A national rehabilitation service is putting out a tender for above-knee prostheses, complete from socket to shoe. Its wearers farm, fish and walk long distances on uneven ground, often in mud or sea water. Many live a day's travel from a clinic and have no reliable electricity.

The leg must not give way while weight is on the heel, and must bend by itself for the swing once weight reaches the toes. The wearer must be able to keep the knee straight on steep ground, to set that while seated, and to sit down without first loading the toes. A clinic must be able to adjust the swing and replace worn parts with ordinary hand tools.

The service's clinics stock 30 mm shank tubes, modular pyramid joints with four M8 set screws, and socket fittings with four M6 screws on a 36 mm square. The leg must accept all of these.

The maker is an established prosthetics firm with its own machining, assembly and test rooms. Its regular suppliers cover plastics, rubber, sheet metal, castings, forgings, extrusions, sintered parts, composites, springs, heat treatment and coating.

| Target or limit | Value |
|---|---|
| Yearly volume | 1,500 legs |
| Heaviest wearer | 150 kg, to ISO 10328 |
| Load at each step | 1,850 N, three million steps |
| Heel proof load, passing 40 mm behind the knee centre | 2,800 N |
| Forefoot proof load, directed toward the hip | 2,600 N |
| Knee bend with socket fitted | at least 130° |
| Width across the knee | at most 90 mm |
| Underside of socket above knee centre | at most 65 mm |
| Knee centre to floor, reference wearer, shoe size 42 | 530 ± 10 mm |
| Mass of the reference leg with shoe | 3.1 kg |
| Environment | sand, fresh and salt water; rinsed after use |
| Price of the complete leg, without fitting | at most 1,800 US dollars |

**Design reasoning**

## Where the ground load passes

All positions are from the knee centre.

- **Heel:** 2,800 N × 40 mm = 112 N m tries to bend the knee. An ordinary step gives 74 N m.
- **Forefoot:** the ball of the foot lies 125 mm ahead. The load leans toward the hip and passes the knee 70 mm ahead, so 2,600 N gives about 181 N m, which straightens the knee against its stop.

The knee must therefore hold against the first load and let go under the second, without power.

## Holding 112 N m in mud

| Option | At the limit | Verdict |
|---|---|---|
| Brake squeezed by body weight | radius 20 mm, friction 0.3: 112 / (0.02 × 0.3) = 19 kN of squeeze | Too much force, and water changes the friction |
| Hydraulic cylinder | crank 25 mm: 4.5 kN, or 22 MPa on a 16 mm piston | Seals in sand, workshop service, price |
| Hook released by the position of the load | 112 N m / (34.5 mm × cos 12°) = 3.3 kN on steel | Chosen |

## A latch that reads heel and toe

The lower block rocks on a control axis 130 mm below and 11.5 mm ahead of the knee. Heel load passes 51.5 mm behind this axis and drives a hooked bar forward. Toe load passes about 72 mm ahead of it and draws the bar back.

- **Travel:** 1.8° moves the hook 130 × tan 1.8° = 4.1 mm. It overlaps its ledge by 2.5 mm, so 1.6 mm is spare.
- **Release:** the lock spring gives 45 N × 93 mm = 4.2 N m. The extension spring takes away 84 N × 28.5 mm = 2.4 N m. The remaining 1.8 N m yields to about 25 N on the toe; as the lock spring shortens, the hook comes clear at about 45 N.
- **Rake:** hook and ledge lean 12°. Their force passes 4.7 mm behind the control axis and pulls the hook in, even without friction.
- **Re-latching:** the ledge belongs to a steel catch on its own pin. It swings aside as the hook returns, so the bar need not be pushed back against its spring.
- **Neck of the bar:** 20 × 4.5 mm, with 3.3 kN acting 3.9 mm off centre, sees about 230 MPa. That is past annealed 316, so the bar is hardened 420. The hook's 0.5 mm root radius raises the stress further, and each step brings two thirds of it, so the root's fatigue life must be worked out before release.

Both axles carry heel load plus hook load, 2.8 + 3.3 = 6.1 kN. They are hardened 420, 9.95 mm across; the control axle narrows to 8 mm where it passes the tube.

## Swinging the shank forward

A spring strut behind the knee acts at 17 mm: 84 N × 17 mm = 1.4 N m with the knee straight. The brake is set to about 0.6 N m, so some push is left to help the wearer's swing bring the shank to the latch. The spring rises to 193 N at dead centre, near 100°; beyond that it keeps the knee bent for sitting.

The brake squeezes the cheeks onto two acetal washers: 2 × 84 N × 14 mm × friction 0.25 = 0.6 N m. Two disc springs under each cap take 1.2 mm of height, which suits the width limit. A 4 mm key sets them, until the cap meets the end of the knee axle at about 0.65 N m, 0.25 mm before they lie flat.

## Locking straight, and sitting down

A knob turns a hammer-headed spindle across a slot in the bar. At each step the toe load then pulls with 1,850 N × 72 mm / 58 mm = 2.3 kN. A nut and a hardened plate pass this to the body, and the knob carries none of it. Ramps in the slot let the wearer set the lock while seated; the catch gives way as the leg straightens.

For sitting, a small lever pushed to either side presses the bar back.

## A moulded frame with steel where it rubs

Milled aluminium would need no moulds, but each of three intricate pieces would be cut from solid and would face salt water. At 1,500 a year and this price, moulded PA6-GF30 wins, except at the lower block, where it may not last; that piece is forged in aluminium. The plastic asks for draft, walls near 5 mm and cored bosses. Bores are reamed and running faces milled afterwards. The frame is open and unsealed, so water rinses through.

## Standard joints, tube and socket

The foot pyramid sees 286 N m at the forefoot proof load. On a neck 14.4 mm square (498 mm³) that is 575 MPa, if the neck takes all of it. Titanium grade 2 yields at 275 MPa. A titanium alloy would carry it and weigh less, but the price aim decides for hardened 420. Both domes are hollowed to recover some mass.

The 7075-T6 tube, 30 × 3 mm, sees 273 N m on 1,565 mm³, or 174 MPa. It is 187 mm long for the reference wearer.

The socket receiver screws into the thickness of the socket plate instead of standing under a separate adapter. This keeps the socket's underside at 56 mm. The frame is formed polypropylene, which a clinic can reheat and correct; a carbon laminate would be lighter but dearer.

## Materials and processes

| Pieces | Material | Process |
|---|---|---|
| Body, upper block, knob, lever | PA6-GF30 | injection moulded; the first two then machined |
| Lower block | aluminium 6082-T6 | forged, milled, anodised |
| Cover | PA6 | injection moulded |
| Locking bar | stainless 420 | investment cast, hardened, contact faces ground |
| Catch | stainless 420 | forged, milled, hardened, contact faces ground |
| Pyramids | stainless 420 | forged, milled, hardened |
| Axles, receivers, bolt sleeve | stainless 420 | turned, hardened |
| Lock plate | stainless 420 | laser cut, hardened |
| Friction, bar, nut and load plates, foot washer | stainless 316 | laser cut; bar plates then milled |
| Thrust washers, shims | stainless 301 | laser cut |
| Caps, strut and catch pins, spindle, spring guide, set screw | stainless 316 | turned |
| Bushes; spring base | PPS-GF40; acetal | turned |
| Friction washers; bumper, foot shell | acetal; TPU | moulded |
| Springs | stainless 301 and 304 | coiled |
| Pylon; socket plate | aluminium 7075-T6 | sawn tube; milled |
| Anchor plate | aluminium A356 | gravity die cast |
| Socket frame; inner socket | PP; LDPE | thermoformed |

Carbon foot springs with their rubber wedge, suction valve, disc springs, O-ring, valve gasket, strut's eye bush, socket spacers, grooved pins, dowels, detent ball, screws, nuts, washers for the toe screws and shoe are bought. There are no cables or hoses.

## Assembly and service

1. Fit bushes, friction plates and lever to the body.
2. Screw the bar to the lower block, slide it up into the body and push in the control axle.
3. Add the hand lock, then the lock spring and its set screw.
4. Build the upper block with catch, bumper, pyramid and strut, then push in the knee axle.
5. Lever the strut's base onto its shaft. Set the latch gap to 0.5 mm with 0.2 mm shims behind the bumper; each moves the ledge 0.15 mm.
6. Join foot, tube and socket, and align the leg.
7. Spring on the cover, then fit the thrust washers, disc springs and caps.

The cover later comes off over the caps. Shims are reached with the knee bent.

## Check against the tender

| Target | Verdict |
|---|---|
| 1,500 a year | Moulds, castings and forgings suit it; not shown until machining and assembly hours are worked out |
| 150 kg; 1,850 N for three million steps | To be tested, with the mouldings wet, and the lower block, tube, locking bar and catch in salt water |
| Heel 2,800 N | To be tested |
| Forefoot 2,600 N | To be tested; least margin at the pylon receiver's rim, under a set screw |
| Bend 130° | Met: 144°, where the socket lands on the lower block |
| Width 90 mm | Met: 77.6 mm over the caps |
| Socket 65 mm above knee | Met: 56 mm |
| Knee to floor 530 ± 10 mm | Met: 535 mm to the lowest part of the sole |
| Mass 3.1 kg | Missed: estimated at 3.7 kg |
| Salt water and sand | To be tested |
| Clinics' stock | Met: clamp bored for a 30 mm tube, four M8 set screws at each pyramid, four M6 holes on a 36 mm square |
| Hand tools | Swing met: a 4 mm key sets the brake. Worn parts not shown: changing the pressed bushes and pins with a vice and drift must be tried |
| Price | Not costed: suppliers' prices and shop hours must be added up before the bid; served by the moulded frame, steel adapters, formed socket and lack of hydraulics, but raised by the aluminium lower block |

Weak spots:

- Steel adapters, the heavy tube, the thick polypropylene frame and, with 0.1 kg, the aluminium lower block cause the extra mass. Titanium-alloy adapters and a carbon socket frame would save weight but cost more, and may still leave the leg above 3.1 kg: does the service want them, or the heavier leg?
- Hardened 420 resists salt less well than 316, so it is passivated or, on the lock plate, blackened, and needs rinsing.
- The lower block is highly stressed round the tube clamp, at an estimated 60 MPa, and in its front wall behind the bar, at 46 MPa. Wet PA6-GF30 may not bear either for three million steps. The lower block is therefore forged and milled in 6082-T6 aluminium, then anodised, which about doubles its mass and costs more. A step swings the metal by at most 30 MPa either way, a third of the 90 MPa or so that it bears in dry fatigue. Salt water attacks it beside stainless steel where the anodising is worn, so it must be fatigue-tested in salt water.
- The 7075-T6 tube resists salt less well still and sits in a stainless receiver, but has no coating specified yet. It must be anodised.
- The eyes of a cast catch are estimated to have little margin in fatigue. If one breaks the wearer falls, so the catch is forged, and must be fatigue-tested in salt water before release.
- With the brake above about 1.1 N m, the spring alone may not latch the knee even with the shank hanging straight down; the wearer's swing must help. An unlatched knee folds under the heel. Disc springs 0.5 mm thick could be set to 1.8 N m, so they are 0.4 mm thick, and the ends of the knee axle stop the caps at about 0.65 N m. Friction would have to rise by two thirds to reach the limit, and trials wet and dry must show that it doesn't; fast walkers lose some damping.

Still to be drawn into the model that follows:

- Waiting for the service's answer: lighter adapters and socket frame.

design.py (build123d, millimetres) builds the pieces and their assembly, and ends with product, the parts list, where each made piece names the folder of its shop programs. Its other words: bodies: what moves as one, the first standing still; joins: how the copies of a body hold; joints: a tree, each at 0 in the pose drawn; after: joints that move first; holds_by: the pair that keeps a setting, or hand, or load; flexible: thin and springy; stops: copies that meet at the end of a range; loops: pins that close a linkage; followers: pushed along until they touch; springs: their two ends; order: each copy with the way it comes from, and how far; show: about six seconds of the product at work; stands: false if it is held, hung or bolted down; mounted: what a wall, door or bench holds; window: a spring in windows of both bodies; in_place: wound, tied or threaded where it sits; carries: the load of its use; yearly: how many are made in a year; spec: the ratings, loads, sizes and flows of such a product; drives: what moves each axis. Part 1 of 3:

FILE: design.py
import functools
import math
from bisect import bisect
from itertools import accumulate

from build123d import *

# The leg's own frame has its origin on the knee axis, x to the rear and z up the thigh.

LEAN = 25
KNEE_HEIGHT = 521

# Axes
CONTROL_X, CONTROL_Z = -11.5, -130
RELEASE = 1.8  # rock about the control axis: it draws the hook 4.1 back, of which 2.5 lay on the catch
FLEXION = 144  # the socket lands on the lower block; the bare knee goes on to 150
AXLE_D, AXLE_PLAY = 10, 0.05
DRAFT, CHEEK_DRAFT = 1, 0.6
SHUT_OFF_DRAFT = 3  # where the two halves of a mould shut on each other
WALL, GRINDING_STOCK = 4.5, 0.2
CLEAR_M5, CLEAR_M6, CLEAR_M8, CSK_M6_D = 5.5, 6.6, 8.4, 13.6

# Body: two cheeks, a front web with a shelf, and a bridge behind the locking bar
CHEEK = [(0, 0, 17.5), (-24, -13, 29.5), (-89.5, -62, -50), (30.5, -98, 70), (CONTROL_X, CONTROL_Z, 18), (59, -42, -50)]
BODY_Y, CHEEK_ROUND = 27, 3
GAP_Y, FACED_Y = 21.5, 22  # inside of the cheeks as moulded, and where it is faced; cheeks of 7 would sink
FACED_TOP_Z, FACED_LOW_Z, FACED_R = -26, -118, 6
BOSS_D, BOSS_BLEND, KNEE_BOSS_Y, CONTROL_BOSS_Y = 24, 2.3, 33.3, 33
KNEE_CORING_R, CONTROL_CORING_R, CORING_W, CORING_RIB, CORING_RIBS = 8.6, 9.6, 1.3, 1.4, 6  # a ribbed ring is cored out of each boss, which would sink
WEB_FRONT, WEB_BACK, SHELF_Z, ARCH_Z, ARCH_R = -39.5, -35, -17.5, -104.5, 12
BRIDGE_TOP, BRIDGE_LOW, BRIDGE_BACK, BRIDGE_FLANGE = -26.5, -47.5, -13, 4.5
LANDING_Y, LANDING_R, LANDING_DRAFT = 13, 3, 1.5  # the bridge's face leans as the released bar does under load
ADJUSTER_Z, ADJUSTER_BOSS_D, ADJUSTER_BOSS_X = -37, 19.5, -12
# The lock spring's set screw is hollow, so that the spring can be long and stout
ADJUSTER_D, ADJUSTER_PITCH, ADJUSTER_L, ADJUSTER_BORE, ADJUSTER_FLOOR, ADJUSTER_KEY = 14, 1, 9.5, 11.4, 3.5, 5
WINDOW_Y, WINDOW_TOP, WINDOW_LOW, WINDOW_R = 11, -41.5, -51.5, 2
RING_SEAT_X, RING_SEAT_Y, SHELF_T, SHELF_RIB_Y, SHELF_CORE_D = -48.2, 13, 5.5, 2.2, 1.8
FRONT_POCKETS, FRONT_POCKET_LOW = [(13.2, 15.8), (18.4, 21.3)], -54
PLATE_PIN, PLATE_PIN_D, PLATE_PIN_L = (-20, -21), 4, 6
GUSSET_T, GUSSET_H, GUSSET_PITCH, GUSSETS = 3.6, 7.5, 7, 5  # behind the ends of the lock plate

# Bushes and friction brake: the knee axle and all that presses the cheeks together stand still in the body
BUSH_D, BUSH_L, FLANGE_D, FLANGE_T = 13, 7.4, 22, 2.3
BUSH_PRESS, BUSH_BORE = 0.09, 10.1  # the bore closes by 0.07 as the bush is pressed in
FRICTION_PLATE_T, FRICTION_WASHER_T, FRICTION_WASHER_D, FRICTION_WASHER_BORE, FRICTION_WASHER_LEAD = 1, 1.5, 34, 24, 0.6
FRICTION_PEGS, FRICTION_PEG_D, FRICTION_PEG_L, FRICTION_PEG_PRESS = [(-10, -10.5), (10, -10.5)], 2.5, 2, 0.05
FRICTION_PEG_SLIP = 0.3  # the rear peg sits in a slot, which takes up so much each way of the two mouldings' shrinkage
FRICTION_PLATE = [(0, 0, 17), (-24, -12, 26), (-48, -15, 2), (-30, -20, -3), (-24, -22, 3), (-18, -22, 3)]
DISC_D, DISC_BORE, DISC_T, DISC_FITTED = 20, 10.2, 0.4, 0.6  # 0.9 high when free: 84 N, 0.6 N m at the knee; the screws set it up to 0.65 N m
THRUST_D, THRUST_T, THRUST_PLAY, THRUST_LUGS, THRUST_LUG_W, THRUST_LUG_R = 20.2, 1.5, 0.15, 4, 3, 11.5
CAP_D, CAP_T, CAP_FACE_D, CAP_RIM = 23.5, 4.7, 17, 2.4
SPIGOT_L = 0.75
KNEE_AXLE_Y, AXLE_FLATS, AXLE_FLAT_L = 33.2, 8.5, 2.4  # its ends stand out of the thrust washers, and stop the caps 0.25 before the disc springs lie flat
AXLE_HEAD_D, AXLE_HEAD_T, WAIST_D, WAIST_L = 12.5, 3.5, 8, 14
AXLE_KEY, AXLE_KEY_L, AXLE_KEY_HOLE = 4, 3, 4.5  # a hexagon key holds the control axle while its screw is turned
THRUST_Y = KNEE_BOSS_Y - DISC_T - THRUST_T

# Upper block
BLOCK_Y, BLOCK_ROUND = 19.5, 2
BLOCK_TOP, NOSE_LOW, BOLT_SEAT_Z, CHANNEL_Y = 18, -16, -8, 14.7
UPPER_BLOCK = [(0, 0, 22), (16.5, 6.5, 6), (10.6, 17.5, 2.5), (-27.5, -2, 26), (-49.5, -13, 3), (-17.3, -19, -3)]
NOSE = UPPER_BLOCK[3]
HOOK_POCKET_X, HOOK_WAY_X, STRUT_SLOT_X, STRUT_SLOT_Y, RECESS, HUB_D = -20, -38.5, 9, 2.2, 1.6, 19
BUMPER_X, BUMPER_D, BUMPER_H, BUMPER_L, BUMPER_SQUEEZE = -46, 8, 7, 28, 0.1
# Shims behind the bumper set the latch's gap, 0.15 each, on the finished knee or in service: bend the knee and lever the bumper out
SHIM_T, SHIMS, SHIM_PLAY = 0.2, 3, 0.2  # none to six
NOSE_CORES_X, NOSE_CORE_D, NOSE_CORE_PITCH, NOSE_CORE_TOP = -47, 3, 6.5, 10.5  # the nose would sink
# The pyramid's bolt squeezes the block between two milled faces, until a steel sleeve takes the rest of its 15 kN; two dowels take the twist
BLOCK_SQUEEZE, FACING_STOCK = 0.12, 0.4
BOLT_SLEEVE_D, BOLT_SLEEVE_BORE, BOLT_SLEEVE_PRESS, BOLT_FLANGE_D, BOLT_FLANGE_T, BOLT_FLANGE_Y, SCALLOP_D = 15, 10.3, 0.05, 24, 2, 10, 12
DOWEL_X, DOWEL_Y, DOWEL_D, DOWEL_L, DOWEL_HOLE = 17.5, 13.5, 5, 12, 8

# Catch: a steel stirrup that hangs on a pin through the block's walls, 0.5 clear of the pyramid, and swings aside to let the hook in
CATCH_X, CATCH_T, CATCH_LOW, CATCH_GAP_Y, CATCH_Y, CATCH_PLAY, CATCH_SWING = -33.2, 4.6, -7, 10.6, 13.6, 0.4, 18
CATCH_PIN_Z, CATCH_PIN_D, CATCH_PIN_L, CATCH_PIN_HOLE, CATCH_EYE_R, CATCH_EYE_BORE = 11, 8, 40, 7.95, 6.5, 8.15
CATCH_PIN_LEAD, CATCH_KNURL_L = 0.8, 5  # the knurl lies within one wall, clear of the catch's eye
CATCH_SPRING_Z, CATCH_NUB_D, CATCH_NUB_L, CATCH_SEAT_L, CATCH_ROOM_TOP = -3.6, 3.4, 2.5, 3, 2
# Ledge and hook are raked, so that their load passes behind the control axis and draws the hook in
RAKE, LATCH_GAP = 12, 0.5
CATCH_FRONT, CATCH_PIN_X = CATCH_X - CATCH_T, CATCH_X - CATCH_T / 2
CATCH_POCKET_X = CATCH_PIN_X - CATCH_EYE_R - CATCH_PLAY

# Male pyramid of the standard modular system, on the knee and on the foot
PYRAMID_X = -9
BASE_FRONT, BASE_BACK, BASE_T, BASE_R, BASE_NOTCH_R, BASE_NOTCH_L, BASE_BULGE_R = -29, 22, 4.5, 7, 7, 1.5, 20
DOME_R, DOME_CENTRE = 22, -6
NECK_Z, NECK_W, PYRAMID_LEAN, PYRAMID_FACE_H, PYRAMID_TOP, PYRAMID_CORNER_D = 12, 13, 14, 10, 23, 20.5  # room for 7 degrees each way in a receiver
NECK_ROOT_R, CORNER_ROOT_R = 2.5, 2  # the roots of the faces end just under the set screws' tips
# Both domes are hollowed from below to save weight; at the knee it is a ring, between the bolt's sleeve and the block's walls
KNEE_HOLLOW_D, KNEE_HOLLOW_W, KNEE_HOLLOW_H = 31, 8, 7.5
FOOT_HOLLOW_D, FOOT_HOLLOW_R, FOOT_HOLLOW_H = 32, 5, 9
BOLT_D, BOLT_L, BOLT_WAIST_D, BOLT_THREAD_L = 10, 50, 7.5, 26  # the waist passes the knee axle

# Female receivers of the same system, measured from the pyramid's underside
RECEIVER_D, RECEIVER_BORE, RECEIVER_RIM, RECEIVER_TOP = 42, 27, 8.5, 26
ALIGN_Z, ALIGN_L = 18.5, 14
NECK_THREAD_D, NECK_THREAD_PITCH, RELIEF_W, RELIEF_D, RELIEF_R = 36, 1.5, 3, 33.6, 1
NECK_BORE, NECK_BORE_Z = 30.5, 23  # the threaded neck is bored out above the set screws, to save weight
SLEEVE_D, SLEEVE_L, GLUE_GAP = 34, 37.5, 0.1
TUBE_SEAT_R = 0.5  # within the tube's chamfer
CROSS_PIN_Z, CROSS_PIN_D, CROSS_PIN_L = 32, 4, 35  # through sleeve and tube, beside the glue

# Locking bar
BAR_FRONT, BAR_BACK, BAR_Y = -34.5, -26.5, 10
NECK_FRONT, NECK_BACK, HOOK_TIP, HOOK_TOP, HOOK_LAND, HOOK_LEAD = -32.8, -28.3, -35.7, 8, 2, 34
BAR_FOOT_Y, BAR_FOOT_TOP, BAR_FOOT_LOW = 12, -52, -94  # wider where it lies on the lower block
BAR_SCREWS_Z, BAR_BOSS_D, LUG_L, LUG_H, LUG_PLAY = (-55.5, -88.5), 9, 4, 4, 0.15  # bosses reach through the block's wall, so that the screws clamp steel on steel
BAR_SLOT_W, BAR_SLOT_H, BAR_SLOT_RAMP, SPRING_SEAT_D, SPRING_SEAT_L = 12, 22, 2.5, 11.8, 6.7
BAR_PLATE_W, BAR_PLATE_H, BAR_PLATE_T = 28, 12, 8  # spreads the bar's pull over the lower block's wall
# A pad along each side thickens that wall where it takes the toe load; the plates are rebated over the pads, so that their screws stay clear of the strut
BAR_PAD_Y, BAR_PAD_T, BAR_PAD_LOW, BAR_PAD_R, BAR_PAD_PLAY = 6.5, 1.5, -92, 1, 0.3
BAR_PAD_X, BAR_REBATE_Y = BAR_BACK + WALL + BAR_PAD_T, BAR_PAD_Y - BAR_PAD_PLAY
BRIDGE_FRONT = BAR_BACK + (BRIDGE_TOP - CONTROL_Z) * math.tan(math.radians(RELEASE)) + 0.02

# Lower block, with the clamp for a 30 mm modular tube
PYLON_X, PYLON_D, PYLON_TOP, CLAMP_DEPTH = 8, 30, -100.5, 45
PYLON_WALL = 3  # the heavy-duty tube, for a wearer of 150 kg
BLOCK_LOW = PYLON_TOP - CLAMP_DEPTH
LUG_TOP = PYLON_TOP - 0.2  # the bar's lug hooks under the floor of the tube's seat
LOWER_BLOCK = [(BAR_BACK, -49, 2.5), (BAR_BACK, -108, 30), (-24, BLOCK_LOW, 6), (35.5, BLOCK_LOW, 14), (35.5, -105, 30), (9, -51.5, 5)]
RIB_Y, SIDE_RIB_Y, RIB_BEVEL, SLIT_Y, SLIT_TOP = 2.2, 11, 6, 2.5, -113
FLANK_X, FLANK_TOP, FLANK_R, FLANK_SLOPE = 12, -94.5, 18, 14  # the sides lean in toward the clamp, behind a curved crease
REAR_BAY_Y, REAR_BAYS, REAR_BAY_H = 8.5, (-103.2, -109), 3.4  # ribbed, above the slit
BEAD_X, BEAD_Z, BEAD_D = 33.7, -98.5, 3.8  # along the rear edge of the tube's floor; a thicker one would be undercut
BAY_RIB_Y, BAY_RIB_T, BAY_RIB_X, BAND_D = 6.6, 2.4, -18.5, 49  # stiffen the collar under the axle
AXLE_WINDOW_D, AXLE_WINDOW_H, AXLE_WINDOW_DEPTH = 20, 8, 3  # opens the tube's seat to the axle's waist, where the two bores would meet in a feather edge
CLAMP_X, CLAMP_Z, CLAMP_PAD_Y, CLAMP_PAD_FRONT, CLAMP_PAD_TOP = 28, -129, 14.5, 21.3, -114
EAR_CORES = [((-4, 3.2), (7, 12.6)), ((-3.8, 2), (-10.8, -6.6))]  # under the plates, from the screw's axis
CLAMP_PLATE = [(-6.5, -14.5, 1.5), (7, -14.5, 11), (7, 14, 3), (-6.5, 14, 1.5)]
NUT_PLATE_T, LOAD_PLATE_T, NUT_PLATE_BEVEL = 8, 3, 1.2

# Extension assist: 4.7 N/mm in stainless wire, 193 N at dead centre and 84 N with the knee straight, which is 1.4 N m against the brake's 0.6
STRUT_X, STRUT_TOP, STRUT_LOW, STRUT_PIN_D, STRUT_PIN_L = 17, 6.5, -90, 5, 38.5
STRUT_HOLE, STRUT_LOW_HOLE, STRUT_KNURL_L = 4.95, 4.98, 4  # the aluminium lower block yields less than the moulded upper one, so its hole is closer to the pin
EYE_D, EYE_T, EYE_L = 10, 4, 19
EYE_BUSH_D = 7
SHOULDER_D, SHOULDER_Z, COLLAR_D, COLLAR_Z, COLLAR_T = 11, -21, 20, -26, 1.5
ROD_D, ROD_END, GUIDE_SLEEVE_D, GUIDE_SLEEVE_TOP, SPRING_FOOT_Z, HUB_LOW = 7, -69.5, 14, 40, 4, -3
STRUT_STROKE = STRUT_TOP - STRUT_LOW - math.hypot(STRUT_X, STRUT_LOW) + math.hypot(STRUT_X, STRUT_TOP)

# Springs: wire, outside, active coils, free length, fitted length; their ends are closed, and ground on the first two
EXTENSION_SPRING = (2.5, 20.5, 12.5, 83, STRUT_TOP + COLLAR_Z - COLLAR_T - STRUT_LOW - SPRING_FOOT_Z)  # 300 to 630 MPa in a stride
LOCK_SPRING = (1.5, 11, 6.5, 23.4, 17.7)  # 45 N: 4.2 N m about the control axis, against the extension spring's 2.4; 400 to 600 MPa
CATCH_SPRING = (0.5, 5, 8, 15, 11)  # 3 N: 4 N at the ledge
DETENT_SPRING = (0.6, 3.8, 5, 7.6, 6)  # 11 N: 0.2 N m at the knob
LEVER_SPRING = (0.5, 3.6, 6, 8.4, 7.4)  # 3 N, and 11 N with the lever pushed home

# Manual lock: the toe load's 2330 N goes from the spindle through a nut and a steel plate to the sides of the web
KNOB_Z, KNOB_W, KNOB_H, KNOB_R, KNOB_T, KNOB_RIM, KNOB_WALL = -72, 38, 28, 9, 11, 2, 2.4
KNOB_HUB_D, KNOB_ROOT_R = 15.5, KNOB_WALL / 2  # skirt and hub meet the knob's ceiling in round roots
LOCK_PLATE_X, LOCK_PLATE_W, LOCK_PLATE_H, LOCK_PLATE_T, LOCK_PLATE_R, LOCK_PLATE_PLAY = -41, 36, 26, 4, 5.5, 0.2
LOCK_NUT_FLATS, LOCK_NUT_T, KNOB_PLAY = 14, 3, 0.05
LOBE_D, LOBE_X, PEG_D, PEG_RADIUS, PEG_X, STOP_LUG_T = 12, -40.5, 5, 12.8, -42.8, 2.4
BALL_D, DETENT_OFFSET, DETENT_HOLE, DETENT_DEPTH = 4, 8.5, 3.2, 0.8
SPINDLE_D, SPINDLE_PITCH, SPINDLE_BORE, SPINDLE_FLATS, SPINDLE_END = 10, 1, 10.2, 8.5, 6.4
SHANK_D, HAMMER_D, HAMMER_T, HAMMER_PLAY = 11, 20, 4, 0.1

# Release lever, for sitting down
LEVER_X, LEVER_PIN_D, LEVER_PIN_L, LEVER_PIN_LOW = -38.5, 4, 45, -56  # the pin stands out of the shelf as a peg
LEVER_L, LEVER_W, LEVER_H, LEVER_ROUND, LEVER_SWING = 16, 10, 9.4, 0.6, 26
HEEL_Y, HEEL_R, HEEL_H, HEEL_PLAY = 6.5, 2.5, 4, 0.15  # the bar pushes the lever back at any friction under 0.6
LEVER_SPRING_X, LEVER_SPRING_Z, TROUGH_W = -43.5, -41.8, 4.8  # half in the lever and half in the body, so that it is squeezed either way
LEVER_LOW = WINDOW_LOW + 0.1

# Cover: rows of height, front, half width and corner radius
COVER_FACE = [(-39, -54.3, 30.4, 9.5), (-31, -56.5, 31.4, 10), (-22, -58.7, 32.3, 10.5), (-10, -59.6, 32.7, 11.5), (2, -59.1, 32.8, 13), (14, -57.1, 32.7, 15), (25, -53.2, 32.3, 16.5), (36, -47, 31.6, 17)]
COVER_SIDE = [(-64, -29, 0), (-50, -30, 20), (17, -23, 12), (22, 4, 30), (15, 26, 16), (-40, 35, 20), (-64, 33, 0)]
COVER_PANEL, PANEL_STEP = [(21.8, -27.8, 0), (21.8, -20, 50), (14.5, 16, 100), (14.3, 32.5, 0)], 0.6  # the raised middle of the face: half width by height
COVER_WALL, COVER_ROUND, COVER_HOLE, TAB_Y, TAB_LOW = 2.5, 1.8, BOSS_D + 0.1, 8.5, -38
RING_CORD, RING_TOP, RING_LOW, RING_R = 4, -25.5, -37, 4  # squeezed 12% under the shelf

# Socket: rows of height, front, back, half width and fullness
SOCKET_Z = 56
SOCKET = [(44, -36, 18.5, 30, 6), (58, -41.5, 20.5, 31.5, 5.5), (76, -53.5, 24.5, 37, 3.5), (96, -72, 30, 47, 2.5), (122, -88, 37, 58, 2.25), (158, -95, 47, 67, 2.2), (216, -98, 63, 77, 2.2), (280, -102, 75, 84, 2.2), (340, -106, 82, 88, 2.2)]
FRAME_WALL, INNER_WALL, NEST_GAP, SOCKET_EDGE = 6.5, 3, 0.3, 7.5
FLOOR_FACING = 1.5  # milled off the formed end, which gives the floor its thickness and a flat right under the walls
SOCKET_END, FLOOR_T = SOCKET_Z - FLOOR_FACING, FRAME_WALL - FLOOR_FACING
LIMB_END, LIMB_END_R, LIMB_END_TOP = (-20, 0, 128), 60, 97
BRIM = [(-125, 276, 0), (-30, 314, 90), (45, 274, 60), (105, 272, 0)]
INNER_BRIM = 12
REAR_WINDOW = [(100, 118, 0), (100, 244, 0), (2, 244, 34), (-12, 124, 44)]
VALVE_AT, VALVE_WAY = (-56, -44, 111), (-0.44, -0.82, -0.37)
VALVE_NUT_D, VALVE_NUT_T, VALVE_BUTTON_D, VALVE_SCALLOPS, VALVE_SCALLOP_R, VALVE_SCALLOP_L = 37, 5, 23, 8, 5, 1.8
VALVE_D, VALVE_HOLE, VALVE_BORE, VALVE_FLANGE_D, GASKET_T, GASKET_SQUEEZE = 20, 20.5, 10, 28, 1, 0.2
FOUR_HOLE = 36  # standard four-hole face, M6 on a 36 square
PLATE_FRONT, PLATE_BACK, PLATE_Y, PLATE_T, PLATE_R = -31, 25, 29, 10, 9
PLATE_BEVEL = 0.5  # both rims are broken, for the hand and for the coat
ANCHOR_T, ANCHOR_BORE, ANCHOR_GAP = 6, 28, 0.1  # it fills the frame's end, so that the walls are pulled round it and not bent
SPACER_D, SPACER_HOLE, FLOOR_SQUEEZE = 9, 9.1, 0.1  # the four screws squeeze the floor until they are tight on steel spacers
PINCH_EAR_X, PINCH_EAR_Y, PINCH_EAR_R, PINCH_X, PINCH_SLIT = -45, 8, 3.5, -39, 1.5

# Foot: sizes from the bed on which the shell stands in the shoe
FOOT_TOP, BED_Z = -311, -508
SPRING_W, SPRING_T, SPRING_TOE_T, SPRING_TIP_X, SPRING_TOE_X = 55, 10, 5, -27, -150
FOOT_BASE_T, FOOT_BASE_END_R, FOOT_BASE_R, FOOT_SCREW_X = 8, 8, 20, 24  # the ankle pyramid's base, held by two M8 screws
BOW_X, BOW_R, SHANK_SLOPE, FOREFOOT_R = 41, 50, 34, 90
HEEL_SPRING = [(-152, -18, 8), (-110, -34, 40), (-20, -24, 100), (70, -22, 18), (70, 22, 18), (-20, 24, 100), (-110, 34, 40), (-152, 18, 8)]
HEEL_SPRING_Z, HEEL_SPRING_T, FOOT_BOLT_X, FOOT_BOLT_Y = 3, 6, -138, 13
HEEL_HUMP = [(-88, 0), (-58, 2, 100), (-30, 2, 200), (45, 0)]  # thickest where it bends over the wedge
WEDGE_X, WEDGE_W, BALL_OF_FOOT_X = (-85, -58), 44, -125
FOOT_WASHER_L, FOOT_WASHER_W, FOOT_WASHER_T = 66, 22, 6
SHELL = [(-173, -27, 27, 0, 22, (2.6, 5), 10), (-148, -40, 40, 0, 26, (2.6, 6), 11), (-115, -46, 46, 0, 34, (2.6, 6), 13), (-75, -44, 44, 0, 48, (2.6, 6), 16), (-42, -40, 40, 0, 67, (3, 6), 20), (-14, -37, 37, 0, 86, (4.5, 6), 24), (20, -36, 36, 0, 90, (6, 6), 26), (82, -33, 33, 0, 90, (6, 6), 28)]
SHELL_ENDS = dict(start=(14, "dome"), end=(26, "z"))
SHELL_LIPS, LIP_T = [((64, 90), (-15, 15)), ((-116, -98), (29, 50)), ((-116, -98), (-50, -29))], 2.5
SHELL_WALL, ANKLE_X, ANKLE_L, ANKLE_W = 2.7, 30, 80, 57
UPPER = [(-185, -31, 31, -10, 31, (2.6, 5), 10), (-158, -44, 44, -10, 35, (2.6, 6), 8), (-122, -51, 51, -10, 38, (2.6, 6), 8), (-88, -50, 50, -10, 48, (2.6, 6), 10), (-56, -47, 47, -10, 65, (2.8, 6), 14), (-26, -43, 43, -10, 88, (3.6, 6), 20), (15, -41, 41, -10, 106, (5, 6), 26), (94, -38, 38, -10, 112, (5, 6), 28)]
SHOE_COLLAR = [(-24, 140, 0), (-20, 76, 8), (15, 64, 60), (60, 59, 20), (78, 101, 4), (110, 96, 0), (110, 140, 0)]
SOLE = [(-188, -35, 35, -13, 28, (3, 3), 7), (-158, -49, 49, -19, 24, (4, 4), 0), (-126, -55, 55, -25, 22, (5, 5), -8), (-85, -55, 55, -27, 22, (5, 5), -12), (-15, -48, 48, -26, 34, (5, 6), -10), (45, -47, 47, -26, 40, (5, 6), -10), (101, -43, 43, -23, 40, (3.5, 4), -10)]
WELT = [(-200, 14, 0), (-110, 0, 200), (20, 11, 200), (115, 19, 0), (115, -40, 0), (-200, -40, 0)]
SHOE_ROOM, LACES, LACE_D, BOW_L = 0.3, [(-98, 43), (-82, 50.5), (-66, 59), (-50, 69), (-36, 80)], 4, 38

SIDES = (1, -1)
CUT = Mode.SUBTRACT
ON_BASE = (Align.CENTER, Align.CENTER, Align.MIN)
HANGING = (Align.CENTER, Align.CENTER, Align.MAX)
RADIAL = Plane.XZ  # sketches of turned pieces: radius across, height up


def tan(degrees):
    return math.tan(math.radians(degrees))


def joined(bends):
    """A face from its bends, each a start, a middle and an end, with straight lines between them."""
    edges = []
    for (start, middle, end), following in zip(bends, bends[1:] + bends[:1]):
        if (end - start).length > 1e-6:
            edges.append(Edge.make_three_point_arc(start, middle, end))
        if (following[0] - end).length > 1e-6:
            edges.append(Edge.make_line(end, following[0]))
    return Face(Wire(edges))


def outline(corners):
    """A face from its corners (u, v) or (u, v, radius)."""
    points, bends = [Vector(*c[:2]) for c in corners], []
    for k, (p, corner) in enumerate(zip(points, corners)):
        r = corner[2] if len(corner) > 2 else 0
        back, on = (points[k - 1] - p).normalized(), (points[(k + 1) % len(points)] - p).normalized()
        half = math.radians(back.get_angle(on)) / 2
        bends.append((p + back * (r / math.tan(half)), p + (back + on).normalized() * (r / math.sin(half) - r), p + on * (r / math.tan(half))) if r else (p, p, p))
    return joined(bends)


def belt(circles):
    """A face bounded by arcs (u, v, radius) and their tangents, anticlockwise; a negative radius is hollow."""
    normals = [math.atan2(b[1] - a[1], b[0] - a[0]) - math.acos((a[2] - b[2]) / math.dist(a[:2], b[:2])) for a, b in zip(circles, circles[1:] + circles[:1])]
    bends = []
    for k, (u, v, r) in enumerate(circles):
        sweep = (normals[k] - normals[k - 1]) % math.tau - (math.tau if r < 0 else 0)
        bends.append(tuple(Vector(u + r * math.cos(t := normals[k - 1] + f * sweep), v + r * math.sin(t)) for f in (0, 0.5, 1)))
    return joined(bends)


def oblong(u, v, r=0):
    return outline([(min(u), min(v), r), (max(u), min(v), r), (max(u), max(v), r), (min(u), max(v), r)])


def drafted(axis, narrow, wide, u, v, r=0.8, draft=DRAFT):
    """A pocket or rib along x, y or z. It spans u and v, on the other two axes, at its narrow end, and grows by the draft toward the wide one."""
    grow = abs(wide - narrow) * tan(draft)
    plane = {"x": Plane.YZ.offset(wide), "y": Plane.XZ.offset(-wide), "z": Plane.XY.offset(wide)}[axis]
    face = plane * oblong((min(u) - grow, max(u) + grow), (min(v) - grow, max(v) + grow), r + grow)
    way = Vector(*[(narrow - wide) * (a == axis) for a in "xyz"])
    return Solid.extrude_taper(face if face.normal_at().dot(way) > 0 else -face, way, draft)


def rod(d, start, end, draft=0):
    """A round pin or hole; d holds at its start, and it grows by the draft toward its end."""
    way = Vector(end) - Vector(start)
    plane = Plane(start, z_dir=way)
    return Solid.make_cone(d / 2, d / 2 + way.length * tan(draft), way.length, plane) if draft else Solid.make_cylinder(d / 2, way.length, plane)


def across(d, x, z, half=40):
    return rod(d, (x, -half, z), (x, half, z))


def blind(d, depth, at, way):
    """A drilled hole with the drill's point."""
    tip = depth + d / 2 / tan(59)
    return Plane(at, z_dir=way) * Solid.revolve(RADIAL * outline([(0, 0), (d / 2, 0), (d / 2, depth), (0, tip)]), 360, Axis.Z)


def tapped(d, pitch, thread, depth, at, way):
    """A blind thread, plain at its major diameter, over its core hole."""
    return blind(d - pitch, depth, at, way).fuse(rod(d, at, Vector(at) + Vector(way) * thread))


def flanks(part):
    """The edges round a piece's two side faces."""
    faces = part.faces().filter_by(Plane.XZ).sort_by(Axis.Y)
    return faces[0].edges() + faces[-1].edges()


def section(x, y0, y1, z0, z1, n, mid, slope, side):
    """The outline across X at x: y0 to y1 wide at height mid, z0 to z1 high. n: 2 an ellipse, 3 full, 6 nearly square; (above, below) if they differ. Both halves lean in from mid by slope, the draft."""
    y, half, edges = (y0 + y1) / 2, (y1 - y0) / 2, []
    for high, power in zip((z1 - mid, z0 - mid), n if isinstance(n, tuple) else (n, n)):
        if abs(high) < 1e-6:
            edges.append(Edge.make_line((x, y1, mid), (x, y0, mid)))
            continue
        lean = min(slope * abs(high), 0.6 * half)
        turns = [k * math.pi / 400 for k in range(401)]
        rise = [abs(math.sin(t)) ** (2 / power) if 0 < k < 400 else 0 for k, t in enumerate(turns)]
        fine = [Vector(x, y + (half - lean * r) * math.copysign(abs(math.cos(t)) ** (2 / power), math.cos(t)), mid + high * r) for t, r in zip(turns, rise)]
        run = [0, *accumulate((b - a).length for a, b in zip(fine, fine[1:]))]
        spots = [(bisect(run, s := run[-1] * k / 12) - 1, s) for k in range(1, 12)]
        points = [fine[0], *(fine[i] + (fine[i + 1] - fine[i]) * ((s - run[i]) / (run[i + 1] - run[i])) for i, s in spots), fine[-1]]
        ways = [Vector(0, -lean, way * high).normalized() * (run[-1] / 12) for way in (1, -1)]
        edges.append(Edge.make_spline(points, ways, parameters=list(range(13)), scale=False))
    return Wire([edges[side < 0], Edge.make_line((x, y0, mid), (x, y1, mid))] if side else edges)


def rounded(s, depth, how):
    """Rows that close the end s over depth: a "dome", a barrel about "y" or "z" (which narrows at its tip, for draft), or "flat" with an edge of that radius."""
    x, y0, y1, z0, z1, n, mid = s
    y, out = (y0 + y1) / 2, []
    for f in (0.12, 0.2, 0.3, 0.4, 0.5, 0.6, 0.7, 0.8, 0.87, 0.93, 0.97, 0.99, 1):
        fy, fz = {"dome": (f, f), "y": (1, f), "z": (f, 1 - (1 - f) ** 4 * 1.3), "flat": (1, 1)}[how]
        edge = abs(depth) * (1 - f) * (how == "flat")
        out.append((x + depth * (1 - math.sqrt(1 - f * f)), y + (y0 - y) * fy + edge, y + (y1 - y) * fy - edge, mid + (z0 - mid) * fz + edge, mid + (z1 - mid) * fz - edge, n, mid))
    return out


def even(rows):
    """Rows at even steps, on curves that pass through the given ones and never overshoot them: a loft through uneven sections bulges."""
    flat = [(*r[:5], *(r[5] if isinstance(r[5], tuple) else (r[5], r[5])), r[6]) for r in rows]
    steps = [math.hypot(b[0] - a[0], max(abs(v - u) for u, v in zip(a[1:5], b[1:5]))) for a, b in zip(flat, flat[1:])]
    rates = [[(v - u) / h for u, v in zip(a, b)] for a, b, h in zip(flat, flat[1:], steps)]
    slopes = [rates[0], *([2 * p * q / (p + q) if p * q > 0 else 0 for p, q in zip(a, b)] for a, b in zip(rates, rates[1:])), rates[-1]]
    out, count = [], min(max(round(sum(steps) / 15), 20), 40)
    for i in range(count):
        s, k = i * sum(steps) / (count - 1), 0
        while k < len(steps) - 1 and s > steps[k]:
            s, k = s - steps[k], k + 1
        t, h = s / steps[k], steps[k]
        r = [(1 + 2 * t) * (1 - t) ** 2 * a + t * (1 - t) ** 2 * h * p + t * t * (3 - 2 * t) * b + t * t * (t - 1) * h * q for a, b, p, q in zip(flat[k], flat[k + 1], slopes[k], slopes[k + 1])]
        out.append((*r[:5], (r[5], r[6]), r[7]))
    return out


def laid(rows, wall, start, end, past):
    rows = [(*r[:5], r[5] if len(r) > 5 else 2.5, r[6] if len(r) > 6 else (r[3] + r[4]) / 2) for r in rows]
    if wall:
        slope = lambda k, i: (rows[min(k + 1, len(rows) - 1)][i] - rows[max(k - 1, 0)][i]) / (rows[min(k + 1, len(rows) - 1)][0] - rows[max(k - 1, 0)][0])
        rows = [(r[0], *(r[i] + wall * math.hypot(1, slope(k, i)) * (1 if i % 2 else -1) for i in range(1, 5)), *r[5:]) for k, r in enumerate(rows)]
    for way, how in ((1, start), (-1, end)):
        first, rest = (rows[0], rows[1:]) if way > 0 else (rows[-1], rows[-2::-1])
        first = (first[0] + way * (wall if how else -past * bool(wall)), *first[1:])
        rows = ((rounded(first, way * max(how[0] - wall, 1), how[1]) if how else [first]) + rest)[::way]
    return even(rows)


def lofted(rows, wall=0.0, start=None, end=None, side=0, past=1.0, draft=0, at=Plane.XY):
    """A smooth solid along X through rows (x, y0, y1, z0, z1, n, mid); n and mid may be left off; mid = z0 (a flat bottom) is for solid bodies with square or dome ends only.
    start, end: (depth, "dome", "y", "z" or "flat") closes that end inside the first or last x, round or with an edge radius, and the next row lies further in than depth; None cuts it square and leaves it open.
    With wall: the room inside, which runs past an open end. side: 1 or -1 gives only what lies above or below mid; a room then reaches 1 past it, so that a half shell is the one less the other. at: where X, Y and Z lie."""
    rows = [(*r[:6], r[6] - side * bool(wall)) for r in laid(rows, wall, start, end, past)]
    near = [(rows[max(k - 1, 0)], rows[min(k + 1, len(rows) - 1)]) for k in range(len(rows))]
    steep = [min(math.hypot(1, max(abs(b[1] - a[1]), abs(b[2] - a[2])) / (b[0] - a[0])), 4) for a, b in near]
    return Solid.make_loft([at * section(*r, math.tan(math.radians(draft)) * s, side) for r, s in zip(rows, steep)])


# ---- Knee


def cheek_gap():
    """The room between the body's cheeks, which opens both ways from the web."""
    half = [(x, GAP_Y + abs(x - WEB_BACK) * tan(CHEEK_DRAFT)) for x in (-100, WEB_BACK, 60)]
    return Solid.extrude(Plane.XY.offset(-200) * outline(half + [(x, -y) for x, y in half[::-1]]), (0, 0, 260))


def bar_tunnel(top):
    """The locking bar's way through the bridge. Its front wall stops the bar latched, its rear wall released."""
    low = BRIDGE_LOW - 1
    guide = drafted("z", low, top, (BAR_FRONT + (WINDOW_TOP - low) * tan(DRAFT), BAR_BACK), (-BAR_Y - 0.6, BAR_Y + 0.6), 0.4)
    landing = drafted("z", low, top, (BAR_FRONT + 3, BRIDGE_FRONT - (BRIDGE_TOP - low) * tan(LANDING_DRAFT)), (-LANDING_Y, LANDING_Y), LANDING_R, LANDING_DRAFT)
    return guide.fuse(landing).clean()


def lever_pin_core():
    """The upper end of the hole for the lever's pin, with stock for reaming."""
    return rod(LEVER_PIN_D - 0.8, (LEVER_X, 0, SHELF_Z - 3 * LEVER_PIN_D), (LEVER_X, 0, SHELF_Z + 1), CHEEK_DRAFT)


def lever_window():
    return drafted("x", BAR_FRONT + 0.3, -60, (-WINDOW_Y, WINDOW_Y), (WINDOW_LOW, WINDOW_TOP), WINDOW_R)


def boss_coring(radius):
    """The ring of pockets in a boss, along z."""
    low, high = BODY_Y - 1, KNEE_BOSS_Y + 1
    with BuildPart() as ring:
        revolve(RADIAL * outline([(radius + way * (CORING_W / 2 + (z - low) * tan(DRAFT)), z) for way, z in ((-1, low), (1, low), (1, high), (-1, high))]), Axis.Z)
        with PolarLocations(0, CORING_RIBS):
            add(drafted("z", high, low - 1, (6, BOSS_D), (-CORING_RIB / 2, CORING_RIB / 2), 0.3), mode=CUT)
    return ring.part


def thrust_seat():
    """The recess in a knee boss, along z: it centres the disc springs, and its notches hold the thrust washer's lugs."""
    half = THRUST_LUG_W / 2 + THRUST_PLAY
    with BuildPart() as seat:
        add(rod(THRUST_D + 2 * THRUST_PLAY, (0, 0, THRUST_Y), (0, 0, KNEE_BOSS_Y + 1), DRAFT))
        with PolarLocations(0, THRUST_LUGS, start_angle=45):
            add(drafted("z", THRUST_Y, KNEE_BOSS_Y + 1, (6, BOSS_D / 2 + 1), (-half, half), 0.3))
    return seat.part


def make_body(machined=True):
    fall = (BRIDGE_BACK - WEB_BACK) * tan(DRAFT)
    with BuildPart() as web:
        side_view = [(-60, SHELF_Z - 0.4), (WEB_BACK, SHELF_Z), (WEB_BACK, BRIDGE_TOP), (BRIDGE_BACK, BRIDGE_TOP - fall), (BRIDGE_BACK, BRIDGE_LOW + fall), (WEB_BACK, BRIDGE_LOW), (WEB_BACK, -125), (-60, -125)]
        extrude(Plane.XZ * outline(side_view), BODY_Y, both=True)
        add(drafted("x", WEB_BACK + 1, -61, (-GAP_Y - 0.4, GAP_Y + 0.4), (-160, ARCH_Z), ARCH_R), mode=CUT)
    with BuildPart() as body:
        extrude(Plane.XZ * belt(CHEEK), BODY_Y, both=True)
        fillet(flanks(body), CHEEK_ROUND)
        add(cheek_gap().cut(web.part), mode=CUT)
        for x, z, top, bore, ring in ((0, 0, KNEE_BOSS_Y, AXLE_D, KNEE_CORING_R), (CONTROL_X, CONTROL_Z, CONTROL_BOSS_Y, BUSH_D, CONTROL_CORING_R)):
            r, foot = BOSS_D / 2, BOSS_D / 2 + BOSS_BLEND + 0.1
            boss = outline([(0, BODY_Y - 1), (foot, BODY_Y - 1), (foot, BODY_Y), (r + 0.1, BODY_Y, BOSS_BLEND - 0.1), (r - 0.1, top, 0.8), (0, top)])
            for side in SIDES:
                revolve(Plane((x, 0, z), x_dir=(1, 0, 0), z_dir=(0, 0, side)) * boss, Axis((x, 0, z), (0, 1, 0)))
                add(Pos(x, 0, z) * Rot(-90 * side, 0, 0) * boss_coring(ring), mode=CUT)
                add(rod(bore - 0.5, (x, side * (GAP_Y - 1), z), (x, side * (top + 1), z), CHEEK_DRAFT), mode=CUT)
        add([Rot(-90 * side, 0, 0) * thrust_seat() for side in SIDES], mode=CUT)
        # Front: the seat for the cover's O-ring, and ribbed pockets under the shelf
        under = SHELF_Z - WALL
        add(drafted("x", RING_SEAT_X, WEB_FRONT, (-RING_SEAT_Y, RING_SEAT_Y), (WINDOW_TOP - 0.5, -30), 0.4))
        add(drafted("x", RING_SEAT_X, -60, (-RING_SEAT_Y - 1.5, RING_SEAT_Y + 1.5), (WINDOW_TOP + 1, under)), mode=CUT)
        for side in SIDES:
            add(drafted("x", WEB_FRONT + 1.3, -60, (side * (SHELF_RIB_Y + 0.4), side * (RING_SEAT_Y - 3.2)), (WINDOW_TOP + 3.7, SHELF_Z - SHELF_T), 3), mode=CUT)
            for inner, outer in FRONT_POCKETS:
                add(drafted("x", WEB_FRONT + 1.8, -60, (side * inner, side * outer), (FRONT_POCKET_LOW, under + 0.3), 0.8), mode=CUT)
        add(rod(SHELF_CORE_D, (LEVER_X - LEVER_PIN_D, 0, SHELF_Z - SHELF_T - 0.5), (-60, 0, SHELF_Z - SHELF_T - 0.5), CHEEK_DRAFT), mode=CUT)
        # The release lever's lower bearing, its window, and the slot for its spring
        add(drafted("x", LEVER_X - 2.9, WEB_FRONT + 1, (-2.9, 2.9), (LEVER_PIN_LOW - 2.3, WINDOW_LOW + 2), 1))
        add(lever_window(), mode=CUT)
        add(drafted("x", LEVER_SPRING_X + LEVER_SPRING[1] / 2 + 0.1, -60, (-LEVER_SPRING[4] / 2, LEVER_SPRING[4] / 2), (WINDOW_TOP - 1, LEVER_SPRING_Z + LEVER_SPRING[1] / 2 + 0.1), 0.2, CHEEK_DRAFT), mode=CUT)
        # Under the knob: the lobe with the stop peg, the lock plate's recess, and gussets behind it
        floor = LOCK_PLATE_X + LOCK_PLATE_T
        add(rod(LOBE_D, (LOBE_X, 0, KNOB_Z - PEG_RADIUS), (WEB_FRONT + 1, 0, KNOB_Z - PEG_RADIUS)))
        add(drafted("x", floor, LOCK_PLATE_X, (-LOCK_PLATE_W / 2 - LOCK_PLATE_PLAY, LOCK_PLATE_W / 2 + LOCK_PLATE_PLAY), (KNOB_Z - LOCK_PLATE_H / 2 - LOCK_PLATE_PLAY, KNOB_Z + LOCK_PLATE_H / 2 + LOCK_PLATE_PLAY), LOCK_PLATE_R + LOCK_PLATE_PLAY), mode=CUT)
        add(rod(PEG_D, (PEG_X, 0, KNOB_Z - PEG_RADIUS), (floor, 0, KNOB_Z - PEG_RADIUS), CHEEK_DRAFT))
        for z in (KNOB_Z + (k - GUSSETS // 2) * GUSSET_PITCH for k in range(GUSSETS)):
            add([drafted("x", WEB_BACK + GUSSET_H, WEB_BACK - 1, (side * (BAR_FOOT_Y + 0.7), side * (GAP_Y + 2)), (z - GUSSET_T / 2, z + GUSSET_T / 2), 0.5) for side in SIDES])
        # Bridge: cored from the rear, with the boss of the lock spring's set screw
        cored = (BRIDGE_LOW + BRIDGE_FLANGE, BRIDGE_TOP - BRIDGE_FLANGE)
        for side in SIDES:
            add(drafted("x", WEB_BACK, 0, (side * (LANDING_Y + 3.8), side * (GAP_Y - 0.1)), (cored[0] - 0.7, cored[1] + 0.7), 0.8, CHEEK_DRAFT), mode=CUT)
            add(drafted("x", BRIDGE_FRONT + WALL, 0, (side * (ADJUSTER_BOSS_D / 2 - 1), side * 20), cored), mode=CUT)
        add(rod(ADJUSTER_BOSS_D, (ADJUSTER_BOSS_X, 0, ADJUSTER_Z), (BRIDGE_FRONT + WALL, 0, ADJUSTER_Z), DRAFT))
        add([bar_tunnel(SHELF_Z + 1), lever_pin_core()], mode=CUT)
        add(rod(ADJUSTER_D - 1.6, (BRIDGE_FRONT - 1, 0, ADJUSTER_Z), (0, 0, ADJUSTER_Z), CHEEK_DRAFT), mode=CUT)
        if machined:
            faced = (-FACED_Y, FACED_Y)
            extrude(Plane.XY.offset(SHELF_Z) * oblong((-70, 40), faced), 40, dir=(0, 0, 1), mode=CUT)
            extrude(Plane.XY.offset(FACED_TOP_Z) * oblong((BAR_FRONT, 40), faced, FACED_R), 10, dir=(0, 0, 1), mode=CUT)
            extrude(Plane.XY.offset(FACED_LOW_Z) * oblong((-70, 40), faced), 40, dir=(0, 0, -1), mode=CUT)
            add([across(AXLE_D, 0, 0), across(BUSH_D, CONTROL_X, CONTROL_Z), across(PLATE_PIN_D, *PLATE_PIN)], mode=CUT)
            add(rod(SPINDLE_BORE, (WEB_BACK + 1, 0, KNOB_Z), (LOCK_PLATE_X, 0, KNOB_Z)), mode=CUT)
            add(rod(ADJUSTER_D, (BRIDGE_FRONT - 1, 0, ADJUSTER_Z), (0, 0, ADJUSTER_Z)), mode=CUT)
            add(blind(LEVER_PIN_D, SHELF_Z - LEVER_PIN_LOW + 0.5, (LEVER_X, 0, SHELF_Z), (0, 0, -1)), mode=CUT)
    return body.part


DOWELS = [(PYRAMID_X + DOWEL_X, side * DOWEL_Y) for side in SIDES]


def bush_core(side):
    """Half of the moulded bore for the knee's bushes, with stock for reaming."""
    return rod(BUSH_D - 0.7, (0, 0, 0), (0, side * (BLOCK_Y + 0.5), 0), CHEEK_DRAFT)

def peg_cores(side):
    """A round hole places the friction washer, and a slot that points at it keeps the washer from turning."""
    (front, z), (rear, _) = FRICTION_PEGS
    floor, depth = side * (BLOCK_Y - FRICTION_PEG_L - 0.5), side * (FRICTION_PEG_L + 1.5)
    slot = belt([(rear + end * FRICTION_PEG_SLIP, z, FRICTION_PEG_D / 2) for end in SIDES])
    return [rod(FRICTION_PEG_D, (front, floor, z), (front, floor + depth, z)), Solid.extrude(Plane.XZ.offset(-floor) * slot, (0, depth, 0))]


BUMPER_BACK = SHELF_Z - BUMPER_SQUEEZE + BUMPER_H
CRADLE_Z, CRADLE_W = BUMPER_BACK + SHIMS * SHIM_T, BUMPER_D - 4 * BUMPER_SQUEEZE
PYRAMID_SEAT_X = PYRAMID_X + BASE_FRONT - 0.3


def catch_spring_room():
    """Cored from above at its far end and from below at its mouth, which leaves the spring a floor and the nose its top. The mouth leans enough for its core to shut on those from above."""
    half, seat = CATCH_SPRING[1] / 2 + 0.2, CATCH_FRONT - CATCH_SPRING[4]
    return [drafted("z", CATCH_SPRING_Z - half, 25, (seat, seat + CATCH_SEAT_L), (-half, half), 0.4, CHEEK_DRAFT), drafted("z", CATCH_ROOM_TOP, NOSE_LOW - 1, (seat + CATCH_SEAT_L, CATCH_FRONT), (-half, half), 0.4, SHUT_OFF_DRAFT)]


def make_upper_block(machined=True):
    hub, wall, pocket = across(HUB_D, 0, 0), CHANNEL_Y - 0.3, CATCH_Y + CATCH_PLAY
    stock = 0 if machined else FACING_STOCK
    cradle = drafted("z", CRADLE_Z, NOSE_LOW - 1, (BUMPER_X - CRADLE_W / 2, BUMPER_X + CRADLE_W / 2), (-BUMPER_L / 2, BUMPER_L / 2), 0.5, CHEEK_DRAFT)
    with BuildPart() as channel:  # between the round cheeks; a hub round each bush stands down into it
        add(drafted("z", BOLT_SEAT_Z, -30, (HOOK_WAY_X - 0.1, 30), (-CHANNEL_Y, CHANNEL_Y)))
        add(hub, mode=CUT)
        add(drafted("z", BOLT_SEAT_Z, -30, (-HUB_D / 2, HUB_D / 2), (-BOLT_FLANGE_Y - 0.2, BOLT_FLANGE_Y + 0.2)))
    with BuildPart() as coring:  # beside the bolt, down to the hubs
        for side in SIDES:
            add(drafted("z", 2, 25, (-12, -2.2), (side * 10.2, side * CHANNEL_Y)))
        add(hub, mode=CUT)
        for side in SIDES:
            add(drafted("z", BOLT_SEAT_Z + WALL, 25, (HOOK_POCKET_X + 2.2, -HUB_D / 2 - 0.4), (side * 9, side * (CHANNEL_Y - 0.2))))
    with BuildPart() as block:
        extrude(Plane.XZ * belt(UPPER_BLOCK), BLOCK_Y, both=True)
        fillet(flanks(block), BLOCK_ROUND)
        # In each side: a recess for the bush's flange, and a hole and a slot for the friction washer's pegs
        for side in SIDES:
            add(rod(FLANGE_D + 1, (0, side * (BLOCK_Y - RECESS), 0), (0, side * (BLOCK_Y + 1), 0), DRAFT), mode=CUT)
            add([bush_core(side), *peg_cores(side)], mode=CUT)
        # The pyramid's seat
        extrude(Plane.XY.offset(BLOCK_TOP + stock) * oblong((PYRAMID_SEAT_X + stock, 30), (-30, 30)), 10, dir=(0, 0, 1), taper=0 if machined else -DRAFT, mode=CUT)
        # From below: the channel, the bumper's cradle, the nose's cores, and the rear cored round the strut's ears
        add([channel.part, cradle], mode=CUT)
        if not machined:
            add(rod(2 * BOLT_FLANGE_Y - 1, (PYRAMID_X, 0, BOLT_SEAT_Z - stock), (PYRAMID_X, 0, BOLT_SEAT_Z)))
        add([rod(NOSE_CORE_D, (NOSE_CORES_X, k * NOSE_CORE_PITCH, NOSE_CORE_TOP), (NOSE_CORES_X, k * NOSE_CORE_PITCH, NOSE_LOW - 1), CHEEK_DRAFT) for k in SIDES], mode=CUT)
        for side in SIDES:
            y, half = side * 2 * NOSE_CORE_PITCH, NOSE_CORE_D / 2
            add(drafted("z", NOSE_CORE_TOP, NOSE_LOW - 1, (NOSE_CORES_X - half, CATCH_POCKET_X - 2), (y - half, y + half), 1.2, CHEEK_DRAFT), mode=CUT)
            add(drafted("z", 7.5, BOLT_SEAT_Z - 1, (HUB_D / 2 + 0.3, 17.5), (side * 6.6, side * (CHANNEL_Y - 0.5))), mode=CUT)
            add(drafted("z", 12.2, BOLT_SEAT_Z - 1, (13.2, 16.2), (side * 7, side * (CHANNEL_Y - 0.7))), mode=CUT)
            add(drafted("z", 14, BOLT_SEAT_Z - 1, (HUB_D / 2 + 0.5, 14), (side * 5.6, side * 8.6)), mode=CUT)
        # From above: the catch's pocket, with two shoulders that stop it; the hook's way; and the room for the catch's spring, which also clears the lever's pin
        add(drafted("z", BOLT_SEAT_Z, 25, (CATCH_POCKET_X, CATCH_X), (-pocket, pocket), 0.2, CHEEK_DRAFT), mode=CUT)
        add(drafted("z", CATCH_PIN_Z - CATCH_EYE_R - 1, 25, (CATCH_PIN_X, CATCH_X + 5), (-pocket - 0.2, pocket + 0.2), 0.2, CHEEK_DRAFT), mode=CUT)
        add(drafted("z", BOLT_SEAT_Z - 1, 25, (HOOK_WAY_X + 1, CATCH_X + 5), (-BAR_Y - 1.2, BAR_Y + 1.2), 0.4, CHEEK_DRAFT), mode=CUT)
        add(drafted("z", BOLT_SEAT_Z - 1, 25, (CATCH_X + 3, HOOK_POCKET_X), (-wall, wall), draft=CHEEK_DRAFT), mode=CUT)
        add(catch_spring_room(), mode=CUT)
        # From above: the strut's slot, the sleeve's hole and the coring round it
        add(drafted("z", BOLT_SEAT_Z - 1, 25, (STRUT_SLOT_X, 30), (-STRUT_SLOT_Y, STRUT_SLOT_Y), draft=CHEEK_DRAFT), mode=CUT)
        add(rod(BOLT_SLEEVE_D - 0.9, (PYRAMID_X, 0, BOLT_SEAT_Z - 1), (PYRAMID_X, 0, 25), CHEEK_DRAFT), mode=CUT)
        add([coring.part, drafted("z", HUB_D / 2 - 1, 25, (1.5, 5.8), (-8.8, 8.8)), drafted("z", HUB_D / 2 + 0.2, 25, (1.3, 3.5), (-CHANNEL_Y, CHANNEL_Y))], mode=CUT)
        add([rod(DOWEL_D - 0.6, (x, y, BLOCK_TOP - DOWEL_HOLE), (x, y, 25), CHEEK_DRAFT) for x, y in DOWELS], mode=CUT)
        if machined:
            add([across(BUSH_D, 0, 0), across(STRUT_HOLE, STRUT_X, STRUT_TOP), across(CATCH_PIN_HOLE, CATCH_PIN_X, CATCH_PIN_Z), rod(BOLT_SLEEVE_D, (PYRAMID_X, 0, BOLT_SEAT_Z - 0.1), (PYRAMID_X, 0, BLOCK_TOP))], mode=CUT)
            add([blind(DOWEL_D, DOWEL_HOLE, (x, y, BLOCK_TOP), (0, 0, -1)) for x, y in DOWELS], mode=CUT)
    return block.part


BOLT_SLEEVE_L, SCALLOP_X = BLOCK_TOP - BOLT_SEAT_Z - BLOCK_SQUEEZE, -PYRAMID_X - AXLE_D / 2 - 0.3
BOLT_SLEEVE = [(BOLT_FLANGE_D / 2, -BOLT_FLANGE_T), (BOLT_FLANGE_D / 2, 0), ((BOLT_SLEEVE_D + BOLT_SLEEVE_PRESS) / 2, 0), ((BOLT_SLEEVE_D + BOLT_SLEEVE_PRESS) / 2, BOLT_SLEEVE_L - 0.6), (BOLT_SLEEVE_D / 2 - 0.3, BOLT_SLEEVE_L)]


def make_bolt_sleeve():
    """The flats of its flange lie between the block's hubs, and turn its scallop toward the knee axle."""
    with BuildPart() as sleeve:
        revolve(RADIAL * outline([(BOLT_SLEEVE_BORE / 2, -BOLT_FLANGE_T), *BOLT_SLEEVE, (BOLT_SLEEVE_BORE / 2, BOLT_SLEEVE_L)]), Axis.Z)
        with Locations(*[(0, side * (BOLT_FLANGE_Y + 5), 0) for side in SIDES]):
            Box(30, 10, 10, mode=CUT)
        add(across(SCALLOP_D, SCALLOP_X + SCALLOP_D / 2, -BOLT_SEAT_Z), mode=CUT)
    return sleeve.part


def tube_core():
    """The rough bore for the pylon, with stock for boring."""
    return rod(PYLON_D - 0.96, (PYLON_X, 0, PYLON_TOP), (PYLON_X, 0, BLOCK_LOW - 0.5), 0.55)


AXLE_WINDOW_X = PYLON_X - PYLON_D / 2 - AXLE_WINDOW_DEPTH + AXLE_WINDOW_D / 2


def collar_relief():
    """What is milled away round the tube's collar, its ears and the control axle's hub, on one side."""
    top, depth = BLOCK_Y + 0.2, FLANK_R * tan(FLANK_SLOPE)
    with BuildPart() as hollow:
        add(drafted("y", SIDE_RIB_Y + 3.5, 25, (BAR_BACK + RIB_BEVEL + 1.3, PYLON_X - 4), (CONTROL_Z - 6.5, PYLON_TOP + 1.8), 1))
        add(rod(2 * BLOCK_Y - 0.2, (PYLON_X, 0, -170), (PYLON_X, 0, -80)), mode=CUT)
        add(rod(AXLE_D + 5.5, (CONTROL_X, 26, CONTROL_Z), (CONTROL_X, SIDE_RIB_Y, CONTROL_Z), DRAFT), mode=CUT)
        add(drafted("y", BLOCK_Y - depth + 0.2, top, (FLANK_X + FLANK_R - 0.8, 45), (-160, FLANK_TOP - FLANK_R + 0.8), draft=90 - FLANK_SLOPE))
        extrude(Plane.XY.offset(PYLON_TOP + 1.5) * outline([(BAR_BACK - 1, BLOCK_Y - RIB_BEVEL - 1), (BAR_BACK + RIB_BEVEL + 1, BLOCK_Y + 1), (BAR_BACK - 1, BLOCK_Y + 1)]), 55, dir=(tan(3), 0, -1))
        add(drafted("y", CLAMP_PAD_Y, 25, (CLAMP_PAD_FRONT, 45), (-160, CLAMP_PAD_TOP - 0.3)))
        for x, z in EAR_CORES:
            add(drafted("y", SLIT_Y + 3, 25, [CLAMP_X + u for u in x], [CLAMP_Z + v for v in z], 1.4))
        add(rod(8.8, (CLAMP_X, SLIT_Y - 1, CLAMP_Z), (CLAMP_X, 25, CLAMP_Z), CHEEK_DRAFT))
        add([rod(AXLE_D - stock, (CONTROL_X, y, CONTROL_Z), (CONTROL_X, 25, CONTROL_Z), CHEEK_DRAFT) for stock, y in ((2.4, 0), (0.5, SIDE_RIB_Y - 2.5))])
    return hollow.part.solids()
